**Benchtop pyrosequencer, 24 samples**

**Who and why**
- Small laboratories need short DNA sequences the same day. The instrument adds reagents one at a time to prepared samples and records the light that each gives off.

**Must take**
- Our existing plate: 3 × 8 wells at 9.0 mm pitch (ANSI/SLAS 4), rim 82 × 37 × 1.2 mm. Outside, the wells taper at 60° from 7.6 mm to a clear flat floor of 3.6 mm.
- Six reagents, at least 1.5 ml each, filled by pipette. Their container is rinsed and reused; spares sell by the thousand yearly.
- A USB-A stick for runs and results.
- 24 V DC from an outside supply of 90 W. No mains inside.

**Targets**
- About 200 nl per dose; one reagent into all 24 wells within 60 s.
- Light from every well recorded throughout the run, in a lit room.
- Samples at 28 ± 1 °C in rooms of 15 to 32 °C, mixed throughout.
- A 4 ml spill at the plate stays away from the electronics.
- Opening takes one hand and at most 30 N; loading and closing steps at most 20 N.
- Once opened, it stays open. What shuts out the room's light survives a 75 N push in any open position.
- While it is open, no powered part can trap a finger, even if software fails.
- Outer faces bear detergent and 70% ethanol.

**Size and mass**
- At most 450 mm wide and 600 mm deep; opens below a shelf 750 mm above the bench.
- At most 32 kg, for two people to lift.

**Business**
- 200 a year.
- Works cost at most €4,000. New tooling at most €90,000 in total.
- We are a small instrument builder: two fitters, hand tools and simple jigs.

## Design

**Twenty-four flashes at once**

Each dose starts a flash in its well while other wells are still glowing, so one detector visiting the wells in turn would miss light. A camera below would need a clear light path of its own, and its picture would move with the mixing. I put a photodiode under every well. A glass rod, 3.5 mm across and 8.8 mm long, carries the light down through the heated block. It stops about 0.2 mm short of the well's floor, so the plate rests on its cones and not on glass.

Diodes, heating and mixing now all sit under the plate. Moving the plate would mean moving all of them with their wires, so the plate stays and the dosing head travels.

**How far the head must go**

The six reagent chambers stand 3 × 2 at 11 mm pitch. For every needle to reach every well, X needs 63 + 22 = 85 mm and Y needs 18 + 11 = 29 mm. X gets 90 mm between stops. Y gets 91 mm, because the head also parks behind the plate and leaves it free for loading.

Visiting all wells row by row is 3 × 63 + 2 × 9 = 207 mm. At 10 mm/s that takes 21 s, which leaves 1.6 s per well within the 60 s.

**A head that stays put without power**

A magnet in the lid works a reed sensor that cuts the steppers' supply without software. The user then pulls at an unpowered head. Belts would let it roll away. Tr8×2 screws hold: their lead angle is atan(2 / (π × 7)) = 5°, below a friction angle of about 8°. With 200 steps a turn, one step is 0.01 mm. The screws are slower than belts, but the time allows it.

**200 nanolitres**

Six syringe drives would be heavy on a moving head and costly. Instead, one pump and reservoir supply air at 0.5 bar, and a small valve over each chamber opens for 10 ms. Through a bore of 0.1 mm and 6.5 mm length, water gives π × d⁴ × p / (128 × µ × L) = 19 µl/s, or 190 nl a shot. Dose is trimmed by valve time. Water thins from 1.14 to 0.77 mPa·s between 15 and 32 °C, so 10 ms gives 165 to 245 nl: valve time must follow a temperature sensor, which the head lacks so far.

The chambers hold 9.4² × 19.5 mm plus a small funnel, about 1.8 ml each. The cartridge is polypropylene, moulded round six stainless needles. Sales of spares justify this one injection mould. A skirt reaches past the needle tips and guards them.

**Pressing a seal with one finger**

All six chambers close against one EPDM sheet, 4 mm thick. The linkage squeezes it 0.9 mm, less 0.12 mm of pin play, so by a fifth. I estimate 240 N for that, far above the 20 N allowed, so a plain latch loses. A fold-down gate therefore works as a toggle: two crank pins, 4.2 mm from its pivot, pull the air manifold down through links.

Shut, the pins stand 12° past dead centre, so the seal itself holds the gate closed. Opening takes 249 N × 0.86 mm / 29.3 mm = 7.3 N with the lift springs counted, plus about 4 N of pin friction. Open, the manifold rises 3.2 mm and the seal clears the cartridge by 2.3 mm.

**Cooling, shaking and spills**

The room may be at 32 °C and the samples must be at 28 °C, so a heater alone fails. A 30 W Peltier module sits under a tail of the aluminium block, with a finned sink below it and a fan behind the sink. A thermistor beside the wells controls it, and two thermal cut-outs guard block and sink.

The block stands on a PET plate on four rubber mounts. A motor with an unbalance weight swings this plate at 3600 rpm, in an orbit I estimate at 0.5 mm. A crank drive would fix the orbit exactly but needs an eccentric bearing and its alignment.

The 3 mm gap round the plate is closed by a rubber gutter. It holds 469 × 1.2 × 9.1 mm, or 5.1 ml.

**Opening below a shelf**

Only the front of the hood lifts; the rear stays fixed to carry the seam and cover the drives. At 70° the lid's highest point is about 650 mm above the bench. A 25 N gas spring holds it there: its lever about the hinge grows from 58 mm shut to 83 mm open. Two magnet pairs hold the lid shut. It overlaps a raised rim, and black foam closes the seams against light.

Hinges and spring bear on a cast portal, 11.5 mm deep across its top and 30 mm in its legs. With 10 and 26 mm it would yield at about 72 N if the spring seized half open, short of the 75 N push.

**Skeleton and skin for 200 a year**

The base is 12 mm steel: 0.127 m² × 12 mm × 7.85 g/cm³ = 12 kg. A deck of the same plate would weigh 10 kg and break the mass limit, so the deck is 4 mm aluminium at 1.2 kg. Two bent 2 mm steel walls join them. A 40 mm square aluminium beam carries the cross rail.

Thirteen kinds of metal piece are laser-cut, most of them bent, and need no tooling beyond drilling jigs. Block, holder, gate and manifold need reamed pivots, cones or air passages, so they are milled from aluminium.

The ten covers and frames are mostly curved, and up to half a metre long. Steel injection moulds cost tens of thousands each, and ten would pass €90,000. I cast them in polyurethane in low-pressure moulds and paint them. That asks for walls of 3 to 4 mm or more, and slides where bosses lie across the pull.

**Bought in**

Steppers with screws, ball rails, valves, pump, reservoir, fans, Peltier module, gas spring, hinges, rubber mounts, display and switch are bought. Two fitters shouldn't be making these, and their hole patterns set many of my sizes.

**Order of assembly**

1. Feet, main board, pump, reservoir and walls go on the base.
2. The mixer is built aside with guides, block, detector board, sink and motor, then set on its rubber mounts in the deck; the deck goes on the walls.
3. Rails, carriage, motors and head follow. Motor screws are tightened with the nut run up to the motor, so each screw lines itself up.
4. Back panel, harnesses and the head's air hose come next, then the head cover.
5. Lower panels, waist with display, rim, lid and rear cover close it.

**Check against the brief**

- Plate, USB and 24 V: met. The block's 24 cones have the plate's 9.0 mm pitch and 60° taper. The load adds up to 70 W of 90 W.
- Reagents: met, 1.8 ml each against 1.5 ml. Whether the 0.1 mm bores rinse clean is to be tested.
- Dose and 60 s: 190 nl at 20 °C and 21 s plus stops by calculation; to be tested. To hold the dose in warmer or cooler rooms, the head still needs its temperature sensor.
- Light from all wells: a detector each. Sensitivity and darkness are to be tested. The converters' pin-out must be checked against their data sheet before boards are ordered.
- 28 ± 1 °C and mixing: to be tested.
- Spill: volume met at 5.1 ml against 4 ml. The screw holes through block and mixer plate need seals, which aren't in the model yet; they and the bonded rims are to be tested.
- Forces: about 20 N of 30 N for the lid; of 20 N, 11.5 N to open the gate and 13 N to shut it, and 12 to 13 N for the hinged frame that magnets hold down on the plate. These are estimates that rest on magnet pull, seal hardness and friction; to be tested with a force gauge. With no cartridge in, only the lift springs hold the gate, with under 1 N.
- Stays open: to be tested with the gas spring.
- 75 N push: not shown yet. At the end of the spring's stroke I estimate 25 MPa in the cast portal against 45 MPa. Half open with the spring seized is the worst case. A section's strength grows at least in step with its depth, here by 1.15, so the portal yields at about 72 N × 1.15 = 83 N. That is only a tenth over, and leaves out the notches at the hinge slots. With the lid fully open, a push on its edge also loads the spring and its bonded bush with 75 N × 304 mm / 83 mm = 275 N. Both must be worked out. Before release it must be push-tested.
- No trapped fingers: the steppers' supply is cut in hardware; switching time to be tested. The mixer stays powered, but its orbit is only about 0.5 mm.
- Ethanol and detergent on the paint: to be tested.
- Size: met, within 390 × 525 mm of 450 × 600 mm, and 650 mm high when open, under the 750 mm shelf.
- Mass: met at 28 kg of 32 kg.
- Works cost and tooling: not costed, so €4,000 and €90,000 aren't shown; both need quotes before release. Cast covers, laser-cut frame parts and bought drives serve both.

design.py (build123d, millimetres) builds the pieces and their assembly, and ends with product, the parts list, where each made piece names the folder of its shop programs. Its other words: bodies: what moves as one, the first standing still; joins: how the copies of a body hold; joints: a tree, each at 0 in the pose drawn; stops: copies that meet at the end of a range; loops: pins that close a linkage; couples: gears, screws, belts and cables; followers: pushed along until they touch; springs: their two ends; order: each copy with the way it comes from, and how far; show: about six seconds of the product at work; bends: pressed aside as the other moves; yearly: how many are made in a year; spec: the ratings, loads, sizes and flows of such a product; harnesses: wires and cables with their ends, holds and runs, cut to length. Part 1 of 3:

FILE: design.py
"""Benchtop pyrosequencer for a 24-well plate."""
from functools import cache
from math import atan2, cos, degrees, dist, radians, sin, tan

from build123d import *


UP, DOWN, RIGHT, LEFT, BACK, FRONT = (0, 0, 1), (0, 0, -1), (1, 0, 0), (-1, 0, 0), (0, 1, 0), (0, -1, 0)
STAND, HANG = (Align.CENTER, Align.CENTER, Align.MIN), (Align.CENTER, Align.CENTER, Align.MAX)
CUT, KEEP = Mode.SUBTRACT, Mode.INTERSECT
FAR = 500
PITCH = {2: 0.4, 3: 0.5, 4: 0.7, 5: 0.8, 8: 1.25}  # ISO metric coarse
CLEAR = {2: 2.4, 3: 3.4, 4: 4.5}
PILOT, CAST_CLEAR = 2.8, 5.5  # in castings: for tapping screws of 3.5, and round M4 screws that stand far apart
PLAY, DOWEL_PRESS, PIN_PRESS = 0.3, 0.02, 0.03
CLINCH = {3: (4.2, 6.3, 1.5), 4: (5.4, 7.9, 2)}  # self-clinching nuts: shank, body, height


def pair(*points):
    """The points, and their mirror images on the left."""
    return [(side * x, *rest) for side in (1, -1) for x, *rest in points]


def level(points, z):
    return [(x, y, z) for x, y in points]


def grid(xs, ys):
    return [(x, y) for y in ys for x in xs]


def span(size, middle=0):
    return middle - size / 2, middle + size / 2


def square(pitch):
    return grid(span(pitch), span(pitch))


def outward(x, land):
    """From just inside a screw to beyond the cover on its side."""
    return (x - land, 200) if x > 0 else (-200, x + land)


def shifted(points, origin):
    return [(x + tuple(origin)[0], y + tuple(origin)[1]) for x, y in points]


# Covers. Rows: height, front corner x and y, bow of the front, x at the seam, rear corner x and y
WALL, EDGE, SEAM, SEAM_GAP, REAR = 4, 2, 53, 3, 242
UPPER = ((200, 154, -174, 9, 177, 176, REAR), (425, 149.5, -157, 10, 162, 159, REAR))
LEDGE = ((170, 156, -240, 11, 193, 187, 259), (270, 150, -263, 11, 184, 181, 259))
LOWER = ((18, 141.5, -212.5, 17, 159, 163, REAR), (244, 147, -218, 17, 170, 174, REAR))
# Middle bands. Rows: height, half width, y at the edge, bow
BLUE = ((235, 70, -180, 7), (425, 65, -168, 7))
FASCIA = ((170, 59, -252, 5), (255, 67.5, -269.5, 5))
BELLY = ((16, 55, -225, 7), (244, 60, -230, 7))
ROOF_R, ROOF_TOP, CHANNEL, BLUE_CROWN, BLUE_EDGE = 3900, 420.5, 7, Pos(0, -50, 2.5), 260
SLOPE, FASCIA_EDGE, FASCIA_STEP, FASCIA_REAR = 21.5, (-250, 212), 2.5, -176
KNEE, LEDGE_TOP, LEDGE_FOOT = -150, 262, ((270, 218), (-125, 207), (-275, 177))
SIDE_SEAM, SIDE_STEP, SHOULDER = -136, 4.5, 335
LIP_IN, LIP, LIP_FRONT, LIP_TOP, LIP_RISE = 5.5, 3, -162, 265, 8
USB_AT, USB_NOTCH, USB_BODY = (94, -250, 204.5), (24, 197.5), (15, 16, 9)  # USB type A; notch: width, floor
SIDE_LUGS, SIDE_TOP_LUG, FRONT_LUGS, CORNER_LUGS = [(136, -62), (144, 135)], (150, 135), pair((80, -204)), pair((127, -166))
REAR_SCREWS = pair((110, REAR, 341))
LID_GAP, COVER_GAP = 2.3, 1
LID_FOAM, COVER_FOAM, SEAM_FOAM, FOAM_W, DECK_SQUEEZE = 3, 1.5, 4, 3.5, 1.5  # light seals of soft black foam
PANEL_TOP_SCREWS, PANEL_FRONT_SCREWS, PAD = pair((45, 20, 408)), pair((45, -169.5, 290)), 6


def slope_z(y):
    """Height of the plane that the fascia and the lid's lower edge share."""
    return FASCIA_EDGE[1] + (y - FASCIA_EDGE[0]) * tan(radians(SLOPE))


# Display and keys, about the middle of the screen
SCREEN_Y = -213
CONSOLE = Pos(0, SCREEN_Y, slope_z(SCREEN_Y) + FASCIA_STEP) * Rot(SLOPE, 0, 0)
SCREEN, DISPLAY, FOIL, FOIL_T = (70, 53), (77, 60), (106, 31, -46, 6), 0.5  # foil: width, rear and front edge, bow
KEYS, KEY_D, KEY_PROUD, KEY_TRAVEL, LAMP = [(0, -36), (0, -46), (-14, -41), (14, -41)], 8, 1, 0.3, (-45, -38)
PCB, KEY_BOARD_Z, KEY_BOARD_SCREWS = 1.6, -9, pair((45, 24), (45, -28))

# Chassis
BASE, DECK = (18, 30), (254, 258)
LUG_Z, PANEL_SCREWS = (BASE[1], BASE[1] + 14), FRONT_LUGS + CORNER_LUGS + pair(*SIDE_LUGS)
FEET, FOOT_D = pair((113, -188), (113, 205)), 28
WALL_X, SHEET, WALL_TABS = 107, 2, ((-150, -80), (73, 103), (190, 230))  # the middle tabs carry the beam
WALL_SCREWS = pair((131, -89), (131, -107), (117, -144), (124, 222))
BACK_SCREWS = pair((122, REAR, 82), (122, REAR, 202))
FAN_AT, FAN = (-45, REAR - SHEET, 150), (80, 25, 71.5)  # side, depth, pitch of the holes
FAN_SCREWS = [(FAN_AT[0] + u, REAR, FAN_AT[2] + v) for u, v in square(FAN[2])]
SWITCH_AT, INLET_AT, SWITCH_BODY, INLET_D, ROCK = (65, REAR, 135), (65, REAR, 90), (22, 19), 16, 24
SWITCH_DEPTH, SWITCH_WELL, TAB, TAB_PITCH = 16, (6, 11, 12.5), (4.8, 0.8), 7  # for 4.8 spades
STEM, PLUNGER_D, PLUNGER_Z, PLUNGER_LIFT = (4.4, 8), 2.5, (-9, -4), 0.8  # the plunger from the centre of its nose to its heel, about the rocker's pivot
CLICK_SPRING, CLICK_FITTED, CLICK_FREE, RIDGE = (2.4, 0.4), 6.5, 8, 20  # the contact blade falls so many degrees each way from its ridge
SWITCH = Plane(SWITCH_AT, RIGHT, BACK).location
ROCKER = SWITCH * Rot(-ROCK / 2, 0, 0)
MAIN_AT, MAIN_BOARD, MAIN_SCREWS = (0, -45, 40), (170, 120), grid(span(160), (-55, 0, 55)) + grid([0], span(110))
PUMP_AT, PUMP_FEET, TANK_AT, TANK_FEET = (-55, 110, 45), grid(span(24), span(84)), (45, 105, 30), grid(span(64), [0])
MOUNT, MOUNT_THREAD = (10, 15), 5
DECK_PLAN = (DECK[0], 143.5, -158, 0, 164, 162.5, 233)
DECK_PORTS, PORT_D, BUNDLES = [(122, 154), (80, 187), (-88, 190)], 20, (6, 4, 2.5)  # to the head, the Y axis and the X motor
TIE_SLOT, TIE_BRIDGE = (8, 4), 9  # two slots so far apart leave a bridge for a cable tie
MAST, MAST_SCREWS, LOOP_Z = (143, 125), grid([127], span(14, 125)), 350
DECK_TIE, ARM_TIE, TIE_MOUNT = (34, 185.5), 84, (12, 4)
WALL_TIES = grid([35], (-40, 0, 40)) + [(y, z) for y in (120, 35, -70) for z in (80, -80)]

# Chamber and lid
RIM_TOP, RIM_PLAN, RIM_INSIDE = 268, (DECK[1], 144.5, -158.7, 0, 158.5, 148, 232), ((133, -148), (142, -50), (145, 48))
RIM_SLOTS = [((142, -118), (146, -78)), ((146.5, -69), (149, -28)), ((149.5, -19), (151, 22))]
RIM_SCREWS, WAIST_SCREWS, LUG = pair((141, -138), (151, 37)), pair((148, 215)), 4
RIM_FRONT_SCREW, SENSOR_SCREWS = (0, -153), pair((24, -141))
PORTAL, PORTAL_LOW, PORTAL_HIGH = (48, 59.5), (146, 355), (109, 396)  # openings: half width, top
LEG_REAR = 78  # the portal's legs are deeper than its top
HINGE_X, HINGE_AXIS, HINGE_W, NECK, LID_OPEN = 132, (83, 404), 12, (39, 46), 70
HINGE_HOLES, HINGE_BAR, BAR_HOLES = pair((17.5, PORTAL[0], 366)), (386, 394), (15, -50)
STRUT_X, STRUT_FOOT, STRUT_HEAD, EYE = 134, (25, 333), (-142, 298), 7.4
STRUT_SEAT, STRUT_STUD, STRUT_INSERT = STRUT_X + EYE / 2 + PLAY, 9.5, 12
STRUT_T, STRUT_SCREWS, M4_WASHER = 3, [(151, PORTAL[0], z) for z in (332, 348)], (9, 0.8, 4.3)
MAGNET, CATCHES, SENSOR_MAGNET = (20, 5, 5), pair((80, -153.5)), (20, -153.5)

# Stage: wide 12 mm ball rails (MGW12), NEMA 17 motors with Tr8x2 screws, which lock themselves and so hold the unpowered head while its gate is pulled
BEAM, BEAM_Y = (288, 40), 88  # the cross rail lies on top of its beam
BEAM_FEET = pair((124, BEAM_Y))
BEAM_SCREWS = [(0, BEAM_Y), *BEAM_FEET]
RAIL, RAIL_SEAT, RUNNER, RUNNER_HOLES, RUNNER_THREAD = (24, 8.5), 4, (46, 40, 14), grid(span(15), span(28)), 3.6
X_TRAVEL, Y_TRAVEL, LEAD = 45, 91, 2  # 2.5 more than the furthest needle needs to the furthest well
X_RAIL_HOLES, Y_RAIL, Y_RAIL_HOLES, Y_PARK = (-120, -80, -40, 40, 80, 120, 0), (40, 184), (48, 88, 128, 168), 157
BEAM_TOP = DECK[1] + BEAM[1]
CARRIAGE_T, CARRIAGE_EDGE, ARM_T, ARM_W, BRACKET_T = 5, 42, 3, 42, 3
CARRIAGE_Z = BEAM_TOP + RUNNER[2]
ARM_Z = CARRIAGE_Z + CARRIAGE_T + RUNNER[2]
MOTOR, MOTOR_HOLES, MOTOR_THREAD, SCREW_LENGTH, NUT_HOLES = (42, 34), square(31), 4.5, 125, grid(span(16), [0])
MOTOR_SEAT, MOTOR_CLEAR = 24, 4.5
X_MOTOR, X_NUT, Y_MOTOR, Y_NUT = (-85, 135, 288), -26, (0, 198, 352), 183
X_MOTOR_FEET = grid([-66], span(28, X_MOTOR[1]))
BUFFER_D, BUFFER_OFF = 7, 16
X_BUFFERS = pair((X_TRAVEL + (RUNNER[0] + BUFFER_D) / 2, BEAM_Y - BUFFER_OFF))
Y_BUFFERS = grid([BUFFER_OFF], span(Y_TRAVEL + RUNNER[0] + BUFFER_D, Y_PARK - Y_TRAVEL / 2))
HOME_NOSE, HOME_TAIL, HOME_GAP = 17, 7, 1  # steel passes in front of each sensor: the carriage's edge in X, the runner's side in Y
X_HOME, Y_HOME = (CARRIAGE_EDGE + X_TRAVEL - 2, BEAM_Y + BEAM[1] / 2, CARRIAGE_Z - HOME_GAP - HOME_NOSE), (RUNNER[1] / 2 + HOME_GAP + HOME_NOSE, 170)

# Head, about the middle of the cartridge on the holder's underside
HEAD = Vector(0, -4, 280.5)
CELL, CELL_WALL, CELL_DRAFT, SKIRT_WALL, SKIRT_DRAFT = 11, 1.4, 0.2, 1.1, 0.35
CELLS = grid((-CELL, 0, CELL), span(CELL))
CARTRIDGE_Z, FUNNEL, CELL_FLOOR = (13, 21.5, 41.5), 3.8, 18.5  # nipple, funnel and rim
SEAL_LAND = (36.4, 28, 2)  # the flange round the rim, on which the seal is squeezed
NEEDLE_TIP, HUB_D, COLLAR_D = 7.5, 1.5, 2.2
HOLDER_W, HOLDER_Y, CHEEK_TOP, TOWER_Y, FLOOR, BAY_W = 54, (-20, 11.6, 37), 27, 25, 5.5, 34.5
FLARE, BAY_RELIEFS, SEAT_LINE = (2.5, 6), pair((BAY_W / 2 - 1, HOLDER_Y[1] - 1)), (24, 1.5, -12.3)  # the line shows once the cartridge is home
SIDE_KEY = (21.2, -9.5, 20)  # outer lower corner of the rib that stops a reversed cartridge
TOWER_TOP = ARM_Z - HEAD.Z
SHIELD, SHIELD_T, SHIELD_SCREWS, TOWER_SCREWS = (192, -46, 68), 1.5, pair((21, -9), (21, 19)), pair((9, 31))
POSTS, POST = pair((22.8, 0)), (5, 40, 8)  # diameter, length, depth in the holder
SEAL_T, SQUEEZE = 4, 0.9  # 40 Shore A
MANIFOLD_Z = CARTRIDGE_Z[2] - SQUEEZE + SEAL_T
MANIFOLD_W, MANIFOLD_Y, MANIFOLD_T, AIR_PORT = 67, (-15, 24), 12, (17, 14)
MANIFOLD_TOP, GALLERY_Z = MANIFOLD_Z + MANIFOLD_T, MANIFOLD_Z + MANIFOLD_T / 2
VALVE, VALVE_PINS, VALVE_SPACERS = (8, 18), 2.54, [(22.8, -10.5), (-22.8, 10.5)]
VALVE_SEATS, LEAD_IN = ((6.5, 0, 7.1), (5, 7.7, 10)), 0.4  # diameter and depths: the lower O-ring passes the gallery untouched
GATE_AXIS, GATE_W, GATE_L, GATE_OPEN, KNUCKLE_R = (-16, 9.5), 37, 30, 90, 7
CRANK, PAST_CENTRE, PIN_D, PIN_L, LINK_T = 4.2, 12, 3, 7.5, 2
CRANK_ANGLE = atan2(-GATE_AXIS[0], GALLERY_Z - GATE_AXIS[1]) + radians(PAST_CENTRE)
CRANK_PIN, LINK_PIN = (GATE_AXIS[0] - CRANK * sin(CRANK_ANGLE), GATE_AXIS[1] - CRANK * cos(CRANK_ANGLE)), (0, GALLERY_Z)
SPRING, SPRING_FREE = (7, 0.6), 26
COWL, COWL_REAR, COWL_WALL, COWL_SCREWS = ((340, 63, -23, 6), (387, 61, -16, 4)), 100, 3, pair((45, 41), (14, 90))

# Mixer, about the middle of the wells on the mixer plate's top
MIXER = Vector(0, -78, 264)
WELL_PITCH = 9  # microplate pitch, ANSI/SLAS 4
WELLS = grid([WELL_PITCH * (i - 3.5) for i in range(8)], (-WELL_PITCH, 0, WELL_PITCH))
PLATE, PLATE_T, KEY_RIB = (82, 37), 1.2, (44, 3, 15.5)
BLOCK_H, PLINTH_REAR, TAIL, CONE = 8, 24.5, (88, 4), (7.6, 3.6, 60)  # cone: mouth, channel, angle
FINGER_D, FINGER_NOTCH = 20, 4  # under both ends of the plate
GUIDE, GUIDE_Z, GUIDE_HOLE, DIODE_CELL = (3.5, 8.8), -4.5, 4.5, (8.4, 1.8)
DETECTOR, TONGUE, COVER_H, COVER_POCKET = (84, 36), (36, -31), 4, (66, 32, 2.5)
MIXER_W, MIXER_Y, MIXER_T, MIXER_MOUNTS = 98, (-36, 99), 6, pair((44, -30), (44, 93))
SURROUND, MIXER_GAP, SHELF_T, SURROUND_SCREWS = (128, -47, 112), 3, 6, pair((58, 5), (58, 70))
RELIEF, BOOT_WALL, BOOT_DEPTH = (6, -19), 0.9, 10  # the opening widens toward the front
FRAME_AXIS, FRAME_T, FRAME_OPEN, FRAME_PIN, FRAME_MAGNETS = (19.5, 4.5), 1.5, 90, (4, 10.5), pair((32, -24.5))
FRAME_EYE, FRAME_GRIP = FRAME_PIN[0] + 0.1, (44, -23)
POT, POT_BUSH, POT_H = (8, 4.5), 6, 11.5  # pot magnets
POT_SEAT = BLOCK_H + PLATE_T - PLAY - POT_H
DETECTOR_SCREWS, BLOCK_SCREW = pair((37, -14), (37, 14)), (7, 29)
PELTIER, PELTIER_Y, PELTIER_LEADS, SINK, SINK_SCREWS = (30, 4), 71, 14, (50, 34, 40), pair((20, 71))
SINK_RECESS, WASHER_T, LEAD_ROOF = PELTIER[1] - 0.5, 0.5, 1  # the sink bears on the Peltier module alone
SINK_FAN_AT, SINK_FAN, FAN_PAD = (0, MIXER_Y[1] + MIXER_GAP + WALL, -36), (50, 15, 40), 8
SINK_FAN_SCREWS = [(u, SINK_FAN_AT[1], SINK_FAN_AT[2] + v) for u, v in square(SINK_FAN[2])]
THERMISTOR_AT, CUTOUT_AT, SINK_CUTOUT_AT, SINK_SIDE = (-27, 21.5), (33, 64), (SINK[0] / 2, 9, -14), 3.2  # the second cut-out is placed about the sink's top
COVER_Z = -MIXER_T - PCB - COVER_H
MIXER_TIES = [Plane((SINK[0] / 2, 68, -37), DOWN, RIGHT), Plane((-SINK[0] / 2, 66, -37), BACK, LEFT), Plane((-24, -8, COVER_Z), LEFT, DOWN)]  # wires lie along x of each
SHAKER_Y, SHAKER_W, SHAKER_DROP, SHAKER_T, SHAKER_SCREWS, CAN_SCREWS = 36, 20, 12, 1.5, pair((33, 36)), pair((8.5, 0))
WEIGHT_R, WEIGHT_HUB, WEIGHT_T, SHAFT_D, CAN = 13, 5, 7, 3, (24, 31)  # an orbit of 0.5 at 3600 rpm, well above the mounts' resonance
SHAKER_Z = -MIXER_T - SHAKER_DROP - SHAKER_T

# Plugs: their nets from pin 1 on; on the main board: reference, JST series and the place of pin 1
PLUGS = {"supply": ["VIN", "GND"], "x axis": ["XA1", "XA2", "XB1", "XB2"], "y axis": ["YA1", "YA2", "YB1", "YB2", "+12V", "GND", "Y_HOME", "+12V", "GND", "X_HOME"],
         "head": ["+12V", "GND", *(f"VALVE{n}" for n in range(1, 7))], "air": ["+12V", "PUMP", "+5V", "GND", "SENSE"], "fan": ["+12V", "FAN"] * 2,
         "peltier": ["TEC1", "TEC2"], "mixer": ["+12V", "MIX", "NTC", "GND"], "lid": ["REED", "GND"],
         "detectors": ["+5VA", "GND", "CLK", "GND", "CONV", "DCLK", "GND", "DOUT", "DVALID", "ADC_RESET"],
         "console": ["+3V3", "GND", "NRST", "SCK", "MOSI", "LCD_CS", "LCD_DC", "KEY1", "KEY2", "KEY3", "KEY4", "LAMP"], "usb": ["VBUS", "USB_DM", "USB_DP", "GND", "GND"]}
MAIN_PLUGS = {"supply": ("J1", "VH", 64, 51), "x axis": ("J2", "XH", -58, 51), "y axis": ("J3", "XH", 8, 51), "head": ("J4", "PH", 56, 2), "air": ("J5", "XH", -72, 2),
              "fan": ("J6", "XH", -50, 2), "peltier": ("J7", "XH", -26, 51), "detectors": ("J8", "PH", -56, -36), "console": ("J9", "PH", 9, -52), "usb": ("J10", "PH", 56, -52),
              "mixer": ("J11", "PH", -30, 2), "lid": ("J13", "PH", 44, 51)}


# Features that many pieces share
def places(points, way=UP):
    return [Plane(p, z_dir=way).location for p in points]


def bosses(points, way, d, length, mode=Mode.ADD):
    with Locations(*places(points, way)):
        Cylinder(d / 2, length, align=STAND, mode=mode)


def holes(points, way, d, depth):
    bosses(points, way, d, depth, CUT)


def tapped(points, way, d, depth):
    """Blind threads, with the drill two pitches deeper."""
    holes(points, way, d, depth)
    holes(points, way, d - PITCH[d], depth + 2 * PITCH[d])


def slab(xs, ys, zs, r=0, mode=Mode.ADD):
    with BuildSketch(Plane.XY.offset(zs[0])) as plan:
        with Locations((sum(xs) / 2, sum(ys) / 2)):
            Rectangle(abs(xs[1] - xs[0]), abs(ys[1] - ys[0]))
        if r:
            fillet(plan.vertices(), r)
    extrude(plan.sketch, zs[1] - zs[0], mode=mode)


def flange(root, out, rise, width, height, t):
    """A square bend of inner radius t, from the middle of a sheet's edge on its inner face."""
    with BuildSketch(Plane(root, x_dir=out, z_dir=Vector(out).cross(Vector(rise)))) as section:
        with Locations((0, t)):
            Circle(2 * t)
            Circle(t, mode=CUT)
            Rectangle(2 * t, 2 * t, align=(Align.MIN, Align.MAX), mode=KEEP)
        with Locations((t, t)):
            Rectangle(t, height - t, align=Align.MIN)
    extrude(section.sketch, width / 2, both=True)


def tie_slots(*places):
    """Slots through a sheet, each about a plane's origin and along its x."""
    with BuildSketch(*places) as slots:
        SlotOverall(*TIE_SLOT)
    extrude(slots.sketch, 5, both=True, mode=CUT)


def turned(*profile):
    with BuildSketch(Plane.XZ) as section:
        Polygon(*profile, align=None)
    return revolve(section.sketch, Axis.Z)


def side_view(*points, xs=(-FAR, FAR)):
    """A prism across the product, through (y, z) points."""
    with BuildPart() as prism:
        with BuildSketch(Plane.YZ.offset(xs[0])):
            Polygon(*points, align=None)
        extrude(amount=xs[1] - xs[0], dir=RIGHT)
    return prism.part


def outline(row, inset=0):
    """The barrel-shaped plan of a cover."""
    z, x0, y0, bow, x1, x2, y2 = row
    x0, y0, x1, x2, y2 = x0 - inset, y0 + inset, x1 - inset, x2 - inset, y2 - inset
    with BuildSketch(Plane.XY.offset(z)) as plan:
        with BuildLine():
            ThreePointArc((-x0, y0), (0, y0 - bow), (x0, y0)) if bow else Line((-x0, y0), (x0, y0))
            ThreePointArc((x0, y0), (x1, SEAM), (x2, y2))
            Line((x2, y2), (-x2, y2))
            ThreePointArc((-x2, y2), (-x1, SEAM), (-x0, y0))
        make_face()
    return plan.sketch.face()


def upright(row, inset):
    with BuildPart() as prism:
        extrude(outline(row, inset), FAR, dir=UP, both=True)
    return prism.part


@cache
def hull(rows, inset=0):
    with BuildPart() as body:
        loft([outline(row, inset) for row in rows], ruled=True)
    return body.part


@cache
def band(rows, inset=0, rear=FAR):
    """A body with a bowed front and flat sides."""
    with BuildPart() as body:
        for z, x, y, bow in rows:
            x, y = x - inset, y + inset
            with BuildSketch(Plane.XY.offset(z)):
                with BuildLine():
                    ThreePointArc((-x, y), (0, y - bow), (x, y))
                    Polyline((x, y), (x, rear), (-x, rear), (-x, y))
                make_face()
        loft(ruled=True)
    return body.part


@cache
def roof(inset=0):
    return Solid.make_sphere(ROOF_R - inset, Plane((0, REAR, ROOF_TOP - ROOF_R), x_dir=DOWN, z_dir=RIGHT))


@cache
def hood(inset=0):
    """The body of lid and rear cover, with the channel down its middle."""
    with BuildPart() as body:
        add(hull(UPPER, inset) & roof(inset))
        if not inset:
            fillet(body.edges(), EDGE)
        floor = (hull(UPPER, CHANNEL + inset) & roof(CHANNEL + inset)) + (side_view((0, 0), (FAR, 0), (FAR, FAR), (0, FAR)) & roof(CHANNEL + inset))
        upright_sides = side_view((-200, 300), (FAR, 300), (FAR, FAR), (-200, FAR), xs=span(2 * (BLUE[1][1] + 2.5 + inset)))
        add(band(BLUE, -1.5 - inset).moved(Pos(0, -20, 0)) + upright_sides - floor, mode=CUT)
    return body.part


def shoulder(rise, front):
    """What lies under the lid's and the rear cover's lower edges."""
    return side_view((front, slope_z(front) + rise), (SEAM, slope_z(SEAM) + rise), (REAR + 10, SHOULDER + rise), (REAR + 10, 225), (front, 225))


# Covers, cast in polyurethane
def make_lid():
    with BuildPart() as lid:
        add(hood())
        with BuildPart(mode=CUT):
            add(hood(WALL))
            bosses([(x, y, HINGE_BAR[1]) for x, y in grid(span(2 * HINGE_X), BAR_HOLES)], UP, 10, 30, CUT)
            bosses([(STRUT_SEAT, *STRUT_HEAD)], RIGHT, 14, 30, CUT)
            bosses([(STRUT_SEAT + 3, *STRUT_HEAD)], RIGHT, 26, 30, CUT)
            for x, y in CATCHES + [SENSOR_MAGNET]:
                slab(span(MAGNET[0] + 6, x), (-200, y + 5), (RIM_TOP, RIM_TOP + MAGNET[2] + 3), mode=CUT)
        add(side_view((-200, slope_z(-200) + LID_GAP), (SEAM, slope_z(SEAM) + LID_GAP), (SEAM, FAR), (-200, FAR)), mode=KEEP)
        for points, way in ((PANEL_TOP_SCREWS, DOWN), (PANEL_FRONT_SCREWS, BACK)):
            bosses(points, way, 10, PAD)
            holes(points, way, 4, PAD)
        holes(level(grid(span(2 * HINGE_X), BAR_HOLES), HINGE_BAR[1]), UP, PILOT, 10)
        holes([(STRUT_SEAT, *STRUT_HEAD)], RIGHT, 6.1, STRUT_INSERT + 1)
        for x, y in CATCHES + [SENSOR_MAGNET]:
            slab(span(MAGNET[0] + 0.2, x), span(MAGNET[1] + 0.2, y), (RIM_TOP, RIM_TOP + MAGNET[2]), mode=CUT)
    return lid.part


def make_lid_panel():
    with BuildPart() as panel:
        add(band(BLUE, 0, SEAM) & roof().moved(BLUE_CROWN))
        fillet(panel.edges(), 1.5)
        with BuildPart(mode=CUT):
            add((band(BLUE, WALL) & roof(WALL).moved(BLUE_CROWN)) + (hull(UPPER, CHANNEL - 0.7) & roof(CHANNEL - 0.7)))
            bosses(PANEL_TOP_SCREWS, UP, 9, 30, CUT)
            bosses(PANEL_FRONT_SCREWS, FRONT, 9, 30, CUT)
        slab(span(FAR), span(FAR), (200, BLUE_EDGE), mode=CUT)
        holes(PANEL_TOP_SCREWS, UP, PILOT, 7.6)
        holes(PANEL_FRONT_SCREWS, FRONT, PILOT, 8)
    return panel.part


COVER_EDGE = (SEAM + SEAM_GAP, slope_z(SEAM) + COVER_GAP), (REAR + 10, SHOULDER + COVER_GAP)


def make_rear_cover():
    with BuildPart() as cover:
        add(hood())
        add(hood(WALL), mode=CUT)
        add(side_view(*COVER_EDGE, (REAR + 10, FAR), (SEAM + SEAM_GAP, FAR)), mode=KEEP)
        holes(REAR_SCREWS, FRONT, 4, WALL)
    return cover.part


def ledge_view(top, foot):
    """The waist from the side: fascia and ledge above, skirt below."""
    return side_view((-275, slope_z(-275) + top), (KNEE, slope_z(KNEE) + top), (270, LEDGE_TOP + top), *((y, z + foot) for y, z in LEDGE_FOOT))


def foil_plan(grow):
    width, rear, front, bow = FOIL
    x = width / 2 + grow
    with BuildSketch() as plan:
        with BuildLine():
            ThreePointArc((-x, front - grow), (0, front - bow - grow), (x, front - grow))
            Polyline((x, front - grow), (x, rear + grow), (-x, rear + grow), (-x, front - grow))
        make_face()
        fillet(plan.vertices(), 2)
    return plan.sketch


def console_openings():
    with BuildPart() as cut:
        extrude(foil_plan(0.3), -FOIL_T)
        slab(span(DISPLAY[0] + 1), span(DISPLAY[1] + 1), (KEY_BOARD_Z, 0))
        bosses(level(KEYS, 0), DOWN, KEY_D + 1, -KEY_BOARD_Z)
        bosses([(0, KEYS[2][1], 0)], DOWN, KEY_D, -KEY_BOARD_Z)
        bosses([(*LAMP, 0)], DOWN, 3.1, -KEY_BOARD_Z)
        bosses(level(KEY_BOARD_SCREWS, KEY_BOARD_Z), UP, 2.3, 7)
    return CONSOLE * cut.part


def make_waist():
    lip_knee = LIP_FRONT + 26
    with BuildPart() as fascia:
        add(band(FASCIA, 0, FASCIA_REAR) & ledge_view(FASCIA_STEP, -2))
        fillet(fascia.edges().filter_by_position(Axis.Y, -FAR, FASCIA_REAR - 1), 1.2)
    with BuildPart() as waist:
        add(hull(LEDGE) & ledge_view(0, 0))
        fillet(waist.edges().filter_by(lambda e: abs(e.center().X) > 1 or e.center().Y < -200 or e.center().Y > 200), 1.5)
        add(fascia.part)
        add(hull(UPPER) & shoulder(0, KNEE))
        add(hull(UPPER, LIP_IN) & side_view((LIP_FRONT, 235), (LIP_FRONT, LIP_TOP), (lip_knee, LIP_TOP), (SEAM, slope_z(SEAM) + LIP_RISE), (REAR, SHOULDER + 12), (REAR, 235)))
        with BuildPart(mode=CUT):
            add(hull(LEDGE, WALL) & ledge_view(-WALL - 0.3, -WALL))
            slab(span(FAR), (0, FAR), (DECK[0], FAR), mode=CUT)
            add(band(FASCIA, WALL, FASCIA_REAR - 3) & ledge_view(FASCIA_STEP - WALL - 0.3, -WALL))
            add(hull(UPPER, WALL) & shoulder(-WALL - 0.5, KNEE + 2))
            add(hull(UPPER, LIP_IN + LIP) & side_view((LIP_FRONT + LIP, 230), (FAR, 230), (FAR, FAR), (LIP_FRONT + LIP, FAR)))
            add(upright(LOWER[1], -1.5) & ledge_view(-10, -10))
            add(band(BELLY, -2.5, 0) & ledge_view(-12, -12))
            for x, y in RIM_SCREWS + WAIST_SCREWS:
                slab(outward(x, 5), span(12, y), (DECK[1], DECK[1] + LUG), mode=CUT)
                add(side_view((y - 6, DECK[1]), (y + 6, DECK[1]), (y + 6, FAR), (y - 6, FAR), xs=outward(x, -5)) - upright(RIM_PLAN, -0.6), mode=CUT)
            with Locations(CONSOLE):
                bosses(level(KEY_BOARD_SCREWS, KEY_BOARD_Z), UP, 7, 8, CUT)
            slab(span(USB_NOTCH[0] + 6, USB_AT[0]), (-270, USB_AT[1] + 8), (USB_NOTCH[1] - 3, 220), mode=CUT)
        bosses([(x, y - WALL, z) for x, y, z in REAR_SCREWS], FRONT, 9, 12)
        holes([(x, y - WALL, z) for x, y, z in REAR_SCREWS], FRONT, PILOT, 10)
        holes(level(RIM_SCREWS + WAIST_SCREWS, DECK[1]), UP, CAST_CLEAR, LUG)
        add(console_openings(), mode=CUT)
        slab(span(USB_NOTCH[0], USB_AT[0]), (-270, USB_AT[1]), (USB_NOTCH[1], 220), mode=CUT)
        slab(span(USB_BODY[0] + 0.1, USB_AT[0]), (USB_AT[1], USB_AT[1] + 8), span(USB_BODY[2] + 0.1, USB_AT[2]), mode=CUT)
    return waist.part


def make_front_panel():
    with BuildPart() as panel:
        add(hull(LOWER, SIDE_STEP))
        fillet(panel.edges().filter_by(lambda e: BASE[1] < e.center().Z < 200), EDGE)
        add(band(BELLY, 0, -200))
        add(upright(LEDGE[0], WALL + 1) & side_view((-250, 188), (-205, 198), (-205, 210), (-250, 210)))  # closes the console underneath
        with BuildPart(mode=CUT):
            add(hull(LOWER, SIDE_STEP + WALL))
            add(band(BELLY, WALL, -195))
            for x, y in FRONT_LUGS:
                slab(span(14, x), (-240, y + 7), LUG_Z, mode=CUT)
            for x, y in CORNER_LUGS:
                slab(outward(x, 7), span(14, y), LUG_Z, mode=CUT)
        add(side_view((-250, 0), (SIDE_SEAM + 10, 0), (SIDE_SEAM + 10, 218), (-250, 191)), mode=KEEP)
        holes(level(FRONT_LUGS + CORNER_LUGS, BASE[1]), UP, PILOT, 12)
    return panel.part


@cache
def make_right_panel():
    with BuildPart() as panel:
        add(hull(LOWER))
        with BuildPart(mode=CUT):
            add(hull(LOWER, WALL))
            for x, y in SIDE_LUGS:
                slab(outward(x, 7), span(16, y), LUG_Z, mode=CUT)
        slab((100, FAR), (SIDE_SEAM, FAR), (0, FAR), mode=KEEP)
        slab((100, 200), (REAR - WALL - 1, FAR), (0, FAR), mode=CUT)
        x, y = SIDE_TOP_LUG
        slab((x - 7, 170), span(16, y), (DECK[0] - 18, DECK[0]))
        holes(level(SIDE_LUGS, BASE[1]), UP, PILOT, 12)
        holes([(x, y, DECK[0])], DOWN, PILOT, 12)
    return panel.part


def make_left_panel():
    return mirror(make_right_panel(), Plane.YZ)


def make_chamber_frame():
    """The black rim with its cheeks, and the portal that carries the lid."""
    front, hinges, neck = RIM_PLAN[2], span(2 * HINGE_X), SHOULDER + 7
    with BuildPart() as frame:
        extrude(outline(RIM_PLAN), neck - DECK[1], dir=UP)
        add(side_view((front, DECK[1]), (front, RIM_TOP), (-126, RIM_TOP), (PORTAL[0], slope_z(PORTAL[0]) + LIP_RISE - 1),
                      (PORTAL[0], neck), (LEG_REAR, neck), (LEG_REAR, DECK[1])), mode=KEEP)
        add(upright(RIM_PLAN, LIP) & side_view((-140, RIM_TOP), (PORTAL[0], RIM_TOP), (PORTAL[0], FAR), (-140, FAR)), mode=CUT)
        add(hull(UPPER, LIP_IN) & side_view((LIP_FRONT, LIP_TOP + PLAY), (LIP_FRONT, RIM_TOP), (-137, RIM_TOP), (-137, LIP_TOP + PLAY)))
        with BuildSketch(Plane.XY.offset(DECK[1])):
            with BuildLine():
                a, b, c = RIM_INSIDE
                ThreePointArc(a, b, c)
                Polyline(c, (0, c[1]), (0, a[1]), a)
            make_face()
            for start, end in RIM_SLOTS:
                SlotCenterPoint((Vector(start) + Vector(end)) / 2, end, 4.5)
            mirror(about=Plane.YZ)
        extrude(amount=RIM_TOP - DECK[1], dir=UP, mode=CUT)
        add(hood(WALL + 1) & side_view((PORTAL[0], neck), (LEG_REAR, neck), (LEG_REAR, FAR), (PORTAL[0], FAR)))
        slab(span(2 * PORTAL_LOW[0]), (PORTAL[1], LEG_REAR), (DECK[1], FAR), mode=CUT)
        for half, top in (PORTAL_LOW, PORTAL_HIGH):
            slab(span(2 * half), PORTAL, (DECK[1], top), mode=CUT)
        for x in hinges:
            slab(span(HINGE_W + 7, x), PORTAL, (PORTAL_LOW[1], 400), mode=CUT)
        holes([(x + u, y, z) for x in hinges for u, y, z in HINGE_HOLES], BACK, PILOT, 10)
        holes(STRUT_SCREWS, BACK, CLEAR[4], LEG_REAR - PORTAL[0])
        holes(level(RIM_SCREWS + [RIM_FRONT_SCREW], DECK[1]), UP, CAST_CLEAR, RIM_TOP - DECK[1])
        for x, y in RIM_SCREWS:
            slab(outward(x, 5.6), span(13.2, y), (DECK[1], DECK[1] + LUG), mode=CUT)
        for x, y in CATCHES:
            slab(span(MAGNET[0] + 0.2, x), span(MAGNET[1] + 0.2, y), (DECK[1], RIM_TOP - 1.5), mode=CUT)
    return frame.part


def make_head_cover():
    with BuildPart() as cover:
        add(band(COWL, 0, COWL_REAR + 10))
        fillet(cover.edges().filter_by_position(Axis.Z, COWL[0][0] + 1, FAR).filter_by_position(Axis.Y, -FAR, COWL_REAR), 5)
        with BuildPart(mode=CUT):
            add(band(COWL, COWL_WALL))
            slab(span(FAR), span(FAR), (COWL[1][0] - COWL_WALL, FAR), mode=CUT)
        slab(span(FAR), (COWL_REAR, FAR), (0, FAR), mode=CUT)
        holes(level(COWL_SCREWS, COWL[1][0]), DOWN, CLEAR[3], COWL_WALL)
    return cover.part


def mixer_plan(grow=0):
    with BuildSketch() as plan:
        with Locations((0, sum(MIXER_Y) / 2)):
            RectangleRounded(MIXER_W + 2 * grow, MIXER_Y[1] - MIXER_Y[0] + 2 * grow, 4 + grow)
    return plan.sketch


def make_surround():
    """Frames the mixer; under the deck it carries the four mounts and the heat sink's fan."""
    width, front, rear = SURROUND
    xs, ys = span(MIXER_W + 2 * MIXER_GAP), (MIXER_Y[0] - MIXER_GAP, MIXER_Y[1] + MIXER_GAP)
    shelf = -MIXER_T - MOUNT[1]
    with BuildPart() as surround:
        slab(span(width), (front, rear), (-MIXER_T, BLOCK_H), 2)
        chamfer(surround.faces().sort_by(Axis.Z)[-1].edges(), 0.8)
        slab(xs, (ys[0] - WALL, ys[1] + WALL), (shelf - SHELF_T, -MIXER_T))
        extrude(mixer_plan(MIXER_GAP), BLOCK_H, both=True, mode=CUT)
        slab(xs, ys, (shelf, -MIXER_T), mode=CUT)
        slab(span(72), ys, (shelf - SHELF_T, shelf), mode=CUT)
        slab(xs, (MIXER_MOUNTS[0][1] + 7, MIXER_MOUNTS[1][1] - 7), (shelf - SHELF_T, shelf), mode=CUT)
        with BuildSketch() as relief:
            wider, start = RELIEF
            right = [(xs[1] + wider, ys[0]), (xs[1] + wider, start - wider), (xs[1], start)]
            Polygon(*right, *[(-x, y) for x, y in right[::-1]], align=None)
            fillet(relief.vertices().group_by(Axis.Y)[0], 5)
        extrude(amount=BLOCK_H, mode=CUT)
        slab(span(SINK_FAN[0]), (SINK_FAN_AT[1] - FAN_PAD, SINK_FAN_AT[1]), span(SINK_FAN[0], SINK_FAN_AT[2]))
        holes([SINK_FAN_AT], FRONT, SINK_FAN[0] - 4, FAN_PAD)
        holes(SINK_FAN_SCREWS, FRONT, PILOT, FAN_PAD)
        holes(level(MIXER_MOUNTS, shelf), DOWN, CLEAR[4], SHELF_T)
        holes(level(SURROUND_SCREWS, -MIXER_T), UP, PILOT, 10.5)
    return surround.part


def make_foil():
    with BuildPart() as foil:
        extrude(foil_plan(0), -FOIL_T)
        slab(span(SCREEN[0]), span(SCREEN[1]), (-FOIL_T, 0), 1, CUT)
        holes(level(KEYS, 0), DOWN, KEY_D + 0.5, FOIL_T)
        holes([(*LAMP, 0)], DOWN, 3.2, FOIL_T)
    return foil.part


# Seals that keep light out of the chamber, and spills in it
def foam_strip(plane, inset, t, within):
    """Follows the hood's outline in a plane."""
    with BuildPart() as strip:
        with BuildSketch(plane):
            with BuildLine():
                for edge in ((hood(inset) - hood(inset + FOAM_W)) & within).intersect(plane).edges():
                    a, b, c = (tuple(plane.to_local_coords(edge @ u))[:2] for u in (0, 0.5, 1))
                    ThreePointArc(a, b, c) if edge.length > dist(a, c) + 0.001 else Line(a, c)
            make_face()
        extrude(amount=-t)
    return strip.part


LID_FOOT = Plane((0, SEAM, slope_z(SEAM) + LID_GAP), RIGHT, Plane(CONSOLE).z_dir)
COVER_FOOT = Plane((0, *COVER_EDGE[0]), RIGHT, Vector(RIGHT).cross(Vector(0, *COVER_EDGE[1]) - Vector(0, *COVER_EDGE[0])))
COVER_FRONT = Plane((0, SEAM + SEAM_GAP, 0), LEFT, BACK)


def make_lid_seal():
    return foam_strip(LID_FOOT, WALL - FOAM_W, LID_FOAM, side_view((-FAR, 0), (SEAM - 2, 0), (SEAM - 2, FAR), (-FAR, FAR)))


def make_cover_seal():
    return foam_strip(COVER_FOOT, WALL - FOAM_W, COVER_FOAM, side_view((SEAM + SEAM_GAP, 0), (FAR, 0), (FAR, FAR), (SEAM + SEAM_GAP, FAR)))


def make_seam_seal():
    return foam_strip(COVER_FRONT, WALL + 1 - FOAM_W, SEAM_FOAM, side_view((0, slope_z(SEAM)), (FAR, slope_z(SEAM)), (FAR, FAR), (0, FAR)))


def make_deck_seal():
    """Round the deck's edge, as far forward as the waist's wall stands off it."""
    low, high = UPPER
    wall = [a + (b - a) * (DECK[0] - low[0]) / (high[0] - low[0]) for a, b in zip(low, high)]
    with BuildPart() as seal:
        extrude(outline(wall, WALL - DECK_SQUEEZE) - outline(DECK_PLAN), DECK[1] - DECK[0], dir=UP)
        fillet(seal.edges().filter_by(Axis.Z).group_by(Axis.Y)[-1], 3)
        slab(span(FAR), (-FAR, -122), DECK, mode=CUT)
    return seal.part


def gutter(inset):
    """A ring with a round bottom, in the gap round the mixer plate."""
    with BuildPart() as ring:
        extrude(mixer_plan(MIXER_GAP - inset) - mixer_plan(inset), inset - BOOT_DEPTH)
        fillet(ring.edges().group_by(Axis.Z)[0], MIXER_GAP / 2 - inset - 0.1)
    return ring.part


def make_boot():
    """Bonded along both rims; it rolls with the mixer's orbit and holds 5 ml."""
    with BuildPart() as boot:
        add(gutter(0))
        add(gutter(BOOT_WALL), mode=CUT)
    return boot.part


# Chassis
def make_base():
    t = BASE[1] - BASE[0]
    with BuildPart() as base:
        extrude(outline(LOWER[0][:-1] + (REAR + 7.5,), 10), t, dir=UP)
        with BuildSketch(Plane.XY.offset(BASE[0])):
            with Locations((0, -155)), GridLocations(24, 0, 7, 1):
                SlotOverall(60, 11, rotation=90)
        extrude(amount=t, mode=CUT)
        holes(level(FEET, BASE[0]), UP, 8, t)
        holes(level(WALL_SCREWS, BASE[0]), UP, CLEAR[3], t)
        holes(level(BEAM_FEET, BASE[0]), UP, 4, t)
        holes(level(PANEL_SCREWS + shifted(PUMP_FEET, PUMP_AT), BASE[0]), UP, CLEAR[4], t)
        holes(level(shifted(MAIN_SCREWS, MAIN_AT) + shifted(TANK_FEET, TANK_AT), BASE[0]), UP, 3, t)
    return base.part


@cache
def make_frame_wall():
    """Built about its middle height; turned over, it is the left wall too."""
    half, front, rear = (DECK[0] - BASE[1]) / 2, WALL_TABS[0][0], REAR - SHEET
    with BuildPart() as wall:
        slab((WALL_X - SHEET, WALL_X), (front, rear - 2 * SHEET), span(2 * half - 4 * SHEET))
        for ys in WALL_TABS:
            for side in (1, -1):
                flange((WALL_X, sum(ys) / 2, side * (half - 2 * SHEET)), (0, 0, side), RIGHT, ys[1] - ys[0], 30, SHEET)
        flange((WALL_X, rear - 2 * SHEET, 0), BACK, RIGHT, 2 * half - 30, 25, SHEET)
        with BuildSketch(Plane.YZ.offset(WALL_X)):
            with Locations((-50, 0), (120, 0)):
                RectangleRounded(130, 120, 12)
        extrude(amount=-SHEET, mode=CUT)
        tie_slots(*(Plane((WALL_X, y, z), BACK, RIGHT) for y, middle in WALL_TIES for z in span(TIE_BRIDGE, middle)))
        for side in (1, -1):
            holes([(x, y, side * half) for x, y in WALL_SCREWS if x > 0], (0, 0, -side), CLINCH[3][0], SHEET)
            holes([(*BEAM_FEET[0], side * half)], (0, 0, -side), CLEAR[4], SHEET)
        holes([(x, rear, z - BASE[1] - half) for x, _, z in BACK_SCREWS if x > 0], FRONT, CLINCH[4][0], SHEET)
    return wall.part


def make_back_panel():
    with BuildPart() as panel:
        with BuildSketch(Plane.XZ.offset(-REAR)):
            Polygon((-163, BASE[0]), (163, BASE[0]), (173, 232), (-173, 232), align=None)
            with Locations((FAN_AT[0], FAN_AT[2])), GridLocations(32, 8, 2, 8):
                SlotOverall(29, 5, mode=CUT)
            with Locations((SWITCH_AT[0], SWITCH_AT[2])):
                Rectangle(SWITCH_BODY[0] + 0.2, SWITCH_BODY[1] + 0.2, mode=CUT)
        extrude(amount=SHEET, dir=FRONT)
        holes(BACK_SCREWS + FAN_SCREWS, FRONT, CLEAR[4], SHEET)
        holes([INLET_AT], FRONT, INLET_D + 0.2, SHEET)
    return panel.part


def make_deck():
    t = DECK[1] - DECK[0]
    with BuildPart() as deck:
        extrude(outline(DECK_PLAN), t, dir=UP)
        slab(span(MIXER_W + 2 * MIXER_GAP + 1), (MIXER.Y + MIXER_Y[0] - 7.5, MIXER.Y + MIXER_Y[1] + 7.5), DECK, mode=CUT)
        holes(level(DECK_PORTS, DECK[0]), UP, PORT_D, t)
        holes(level(WALL_SCREWS, DECK[0]), UP, CLEAR[3], t)
        holes(level(shifted(SURROUND_SCREWS, MIXER) + pair(SIDE_TOP_LUG) + SENSOR_SCREWS + BEAM_SCREWS, DECK[0]), UP, CLEAR[4], t)
        holes(level(RIM_SCREWS + WAIST_SCREWS + [RIM_FRONT_SCREW] + X_MOTOR_FEET + MAST_SCREWS, DECK[0]), UP, 4, t)
    return deck.part


def make_strut_bracket():
    t, x = STRUT_T, STRUT_SEAT
    with BuildPart() as bracket:
        slab((x + 2 * t, 155), (PORTAL[0] - t, PORTAL[0]), (319, 356))
        flange((x + 2 * t, PORTAL[0] - t, 337.5), LEFT, FRONT, 37, 29, t)
        add(side_view((15, 338), (15, 357), (34, 357), xs=(x, x + t)), mode=CUT)
        holes(STRUT_SCREWS, FRONT, CLEAR[4], t)
        holes([(x, *STRUT_FOOT)], RIGHT, 5, t)
    return bracket.part


# Stage
def make_beam():
    with BuildPart() as beam:
        slab(span(BEAM[0]), span(BEAM[1], BEAM_Y), (DECK[1], BEAM_TOP))
        tapped(level(grid(X_RAIL_HOLES, [BEAM_Y]), BEAM_TOP), DOWN, 4, 8)
        tapped(level(X_BUFFERS, BEAM_TOP), DOWN, 3, 7)
        tapped([X_HOME], FRONT, 3, 7)
        tapped(level(BEAM_SCREWS, DECK[1]), UP, 4, 10)
    return beam.part


def around(centre, way, points):
    """Points about a lead screw that lies along x or y."""
    x, y, z = centre
    return [(x, y + u, z + v) if way[0] else (x + u, y, z + v) for u, v in points]


def make_motor_bracket():
    t, (x, y, z) = BRACKET_T, X_MOTOR
    with BuildPart() as bracket:
        slab((x + 2 * t, x + 27), span(MOTOR[0] + 2, y), (DECK[1], DECK[1] + t))
        flange((x + 2 * t, y, DECK[1] + t), LEFT, UP, MOTOR[0] + 2, z + MOTOR[0] / 2 - DECK[1] - t, t)
        holes([X_MOTOR], RIGHT, MOTOR_SEAT, t)
        holes(around(X_MOTOR, RIGHT, MOTOR_HOLES), RIGHT, MOTOR_CLEAR, t)
        holes(level(X_MOTOR_FEET, DECK[1]), UP, CLEAR[4], t)
    return bracket.part


def make_carriage():
    t, top, nut = CARRIAGE_T, CARRIAGE_Z + CARRIAGE_T, (X_NUT, *X_MOTOR[1:])
    with BuildPart() as carriage:
        slab((X_NUT + t, CARRIAGE_EDGE), (Y_RAIL[0] - 4.5, Y_MOTOR[1] - 2 * t), (CARRIAGE_Z, top))
        flange((X_NUT + t, X_MOTOR[1], CARRIAGE_Z), LEFT, DOWN, 34, CARRIAGE_Z - X_MOTOR[2] + 14, t)
        flange((0, Y_MOTOR[1] - 2 * t, top), BACK, UP, MOTOR[0], Y_MOTOR[2] + MOTOR[0] / 2 + 2 - top, t)
        tie_slots(Plane((DECK_TIE[0], DECK_TIE[1] - TIE_BRIDGE / 2, top), RIGHT, UP))
        holes([Y_MOTOR], FRONT, MOTOR_SEAT, t)
        holes(around(Y_MOTOR, FRONT, MOTOR_HOLES), FRONT, MOTOR_CLEAR, t)
        holes([nut], LEFT, 9, t)
        holes(around(nut, LEFT, NUT_HOLES), LEFT, 3, t)
        holes(level(grid([0], Y_RAIL_HOLES), top), DOWN, 4, t)
        holes(level(Y_BUFFERS + [Y_HOME], top), DOWN, 3, t)
        with Locations(*level(shifted(RUNNER_HOLES, (0, BEAM_Y)), top)):
            CounterSinkHole(CLEAR[3] / 2, 3.4, t, 90)
    return carriage.part


Y_RUNNER_HOLES = [(v, Y_PARK + u) for u, v in RUNNER_HOLES]

def make_arm():
    t, top, nut = ARM_T, ARM_Z + ARM_T, (0, Y_NUT, Y_MOTOR[2])
    with BuildPart() as arm:
        slab(span(ARM_W), (HEAD.Y + TOWER_Y + 1, Y_NUT - t), (ARM_Z, top))
        slab(span(104), span(16, COWL_SCREWS[0][1]), (ARM_Z, top), 3)
        for side in (1, -1):
            flange((side * ARM_W / 2, 114, top), (side, 0, 0), UP, 122, 20, t)
        flange((0, Y_NUT - t, top), BACK, UP, 34, Y_MOTOR[2] + 14 - top, t)
        tie_slots(Plane((ARM_W / 2 + 2 * t, ARM_TIE, LOOP_Z - TIE_BRIDGE / 2), BACK, RIGHT))
        holes([nut], BACK, 9, t)
        holes(around(nut, BACK, NUT_HOLES), BACK, 3, t)
        holes(level(Y_RUNNER_HOLES + shifted(TOWER_SCREWS, HEAD), top), DOWN, CLEAR[3], t)
        holes(level(COWL_SCREWS, top), DOWN, 3, t)
    return arm.part


def make_mast():
    """Holds the fixed end of the loop of wires and hose to the head."""
    t, (x, y) = SHEET, MAST
    with BuildPart() as mast:
        slab((x - 22, x - t), span(26, y), (DECK[1], DECK[1] + t))
        flange((x - t, y, DECK[1] + t), RIGHT, UP, 26, LOOP_Z + 11 - DECK[1] - t, t)
        tie_slots(*(Plane((x, y, z), BACK, RIGHT) for z in span(TIE_BRIDGE, LOOP_Z)))
        holes(level(MAST_SCREWS, DECK[1]), UP, CLEAR[4], t)
    return mast.part


# Head
def bay_plan():
    """Flared at its mouth, and drawn on past the holder's front."""
    (front, back_wall, _), (wider, long) = HOLDER_Y, FLARE
    right = [(BAY_W / 2 + 2.5 * wider, front - 1.5 * long), (BAY_W / 2, front + long), (BAY_W / 2, back_wall)]
    with BuildSketch() as bay:
        Polygon(*right, *[(-x, y) for x, y in right[::-1]], align=None)
        fillet(bay.vertices(), 3.1)
    return bay.sketch


def keyway_plan():
    with BuildSketch() as keyway:
        with Locations((SIDE_KEY[0] + 0.8, SIDE_KEY[1] + 3.5)):
            RectangleRounded(8, 20, 2.2, align=Align.MAX)
    return keyway.sketch


def make_holder():
    front, _, rear = HOLDER_Y
    with BuildPart() as holder:
        add(side_view((front, 0), (rear, 0), (rear, TOWER_TOP), (TOWER_Y, TOWER_TOP), (TOWER_Y, CHEEK_TOP), (front, CHEEK_TOP), xs=span(HOLDER_W)))
        extrude(Pos(0, 0, FLOOR) * bay_plan(), CHEEK_TOP, mode=CUT)
        extrude(Pos(0, 0, SIDE_KEY[2] - 1) * keyway_plan(), CHEEK_TOP, mode=CUT)
        holes(level(BAY_RELIEFS, FLOOR), UP, 5, CHEEK_TOP)
        slab(span(SEAT_LINE[0]), span(*SEAT_LINE[1:]), (FLOOR - 0.3, FLOOR), 0.7, CUT)
        holes(level(CELLS, 0), UP, 5, FLOOR)
        holes(level(POSTS, CHEEK_TOP), DOWN, POST[0] - DOWEL_PRESS, POST[2] + 1)
        tapped(level(TOWER_SCREWS, TOWER_TOP), DOWN, 3, 8)
        tapped(level(SHIELD_SCREWS, 0), UP, 3, 6)
        for side, way in ((1, LEFT), (-1, RIGHT)):
            holes([(side * HOLDER_W / 2, *GATE_AXIS)], way, PIN_D - DOWEL_PRESS, 6.5)
    return holder.part


def make_gate():
    y, z = GATE_AXIS
    inner, outer, root = HOLDER_Y[0], y - z, z + 6.5
    with BuildPart() as gate:
        with BuildSketch(Plane.YZ) as side:
            with BuildLine():
                Polyline((y, z - KNUCKLE_R), (y - 4, z - KNUCKLE_R), (outer, z), (outer, z + GATE_L), (inner, z + GATE_L), (inner, z + 10), (y, z + KNUCKLE_R))
                ThreePointArc((y, z + KNUCKLE_R), (y + KNUCKLE_R, z), (y, z - KNUCKLE_R))
            make_face()
            fillet([v for v in side.vertices() if dist((v.X, v.Y), (inner, z + 10)) < 0.01], 3.2)
        extrude(amount=MANIFOLD_W / 2, both=True)
        slab(span(HOLDER_W + 2 * PLAY), (inner, FAR), span(FAR), mode=CUT)
        with BuildSketch(Plane.XZ) as reliefs:
            with Locations((0, root - 20)):
                RectangleRounded(HOLDER_W + 2 * PLAY, 40, 2.2)
            with Locations(*pair((GATE_W / 2 + 20, z + 36))):
                RectangleRounded(40, 40, 3.2)
        extrude(amount=-outer, mode=CUT)
        holes([(-MANIFOLD_W / 2, *GATE_AXIS)], RIGHT, PIN_D + 0.1, MANIFOLD_W)
        holes([(-MANIFOLD_W / 2, *CRANK_PIN)], RIGHT, PIN_D, MANIFOLD_W)
    return gate.part


@cache
def make_link():
    length = dist(CRANK_PIN, LINK_PIN)
    with BuildPart() as link:
        with BuildSketch():
            SlotCenterPoint((length / 2, 0), (length, 0), 7)
        extrude(amount=LINK_T)
        holes([(0, 0, 0), (length, 0, 0)], UP, PIN_D + 0.1, LINK_T)
    return link.part


@cache
def make_pin(d=PIN_D, length=PIN_L):
    r, head = (d + PIN_PRESS) / 2, d / 2 + 1
    with BuildPart() as pin:
        turned((0, 1.5), (head - 0.3, 1.5), (head, 1.2), (head, 0), (r, 0), (r, 0.3 - length), (r - 0.3, -length), (0, -length))
    return pin.part


GALLERIES = [(MANIFOLD_W / 2, y, GALLERY_Z) for y in span(CELL)]
CROSS_GALLERY = (AIR_PORT[0], MANIFOLD_Y[1], GALLERY_Z)


def make_manifold():
    with BuildPart() as manifold:
        slab(span(MANIFOLD_W), MANIFOLD_Y, (MANIFOLD_Z, MANIFOLD_TOP), 2)
        for d, start, end in VALVE_SEATS:
            holes(level(CELLS, MANIFOLD_TOP), DOWN, d, end)
            holes(level(CELLS, MANIFOLD_TOP), DOWN, d - 0.2, end + 0.6)
            with Locations(*level(CELLS, MANIFOLD_TOP - start)):
                Cone(0, d / 2 + LEAD_IN, (d / 2 + LEAD_IN) / tan(radians(30)), align=HANG, mode=CUT)
        holes(level(CELLS, MANIFOLD_TOP), DOWN, 1.5, MANIFOLD_T)
        holes(level(POSTS, MANIFOLD_TOP), DOWN, POST[0] + 0.1, MANIFOLD_T)
        tapped(level(VALVE_SPACERS, MANIFOLD_TOP), DOWN, 3, 7)
        tapped([(*AIR_PORT, MANIFOLD_TOP)], DOWN, 5, 4.5)
        holes(GALLERIES, LEFT, 4 - PITCH[4], MANIFOLD_W)
        holes([CROSS_GALLERY], FRONT, 4 - PITCH[4], MANIFOLD_Y[1] + CELL / 2)
        holes([CROSS_GALLERY], FRONT, 4, 5.5)
        for side, way in ((1, LEFT), (-1, RIGHT)):
            holes([(side * x, y, z) for x, y, z in GALLERIES], way, 4, 5.5)
            holes([(side * MANIFOLD_W / 2, *LINK_PIN)], way, PIN_D, 6)
    return manifold.part


def make_seal():
    with BuildPart() as seal:
        slab(span(3 * CELL + 4), span(2 * CELL + 4), (MANIFOLD_Z - SEAL_T, MANIFOLD_Z), 2)
        holes(level(CELLS, MANIFOLD_Z), DOWN, 3, SEAL_T)
    return seal.part


@cache
def make_spring(outer, wire, fitted):
    with BuildPart() as spring:
        Cylinder(outer / 2, fitted, align=STAND)
        Hole(outer / 2 - wire)
    return spring.part


def make_shield():
    width, front, rear = SHIELD
    with BuildPart() as shield:
        slab(span(width), (front, rear), (-SHIELD_T, 0), 7)
        holes(level(CELLS, 0), DOWN, 6, SHIELD_T)
        holes(level(SHIELD_SCREWS, 0), DOWN, CLEAR[3], SHIELD_T)
    return shield.part


def square_loft(*steps):
    """A body through (height, width, depth, corner radius) steps."""
    with BuildPart() as body:
        for z, w, d, r in steps:
            with BuildSketch(Plane.XY.offset(z)):
                RectangleRounded(w, d, r)
        loft(ruled=True)
    return body.part
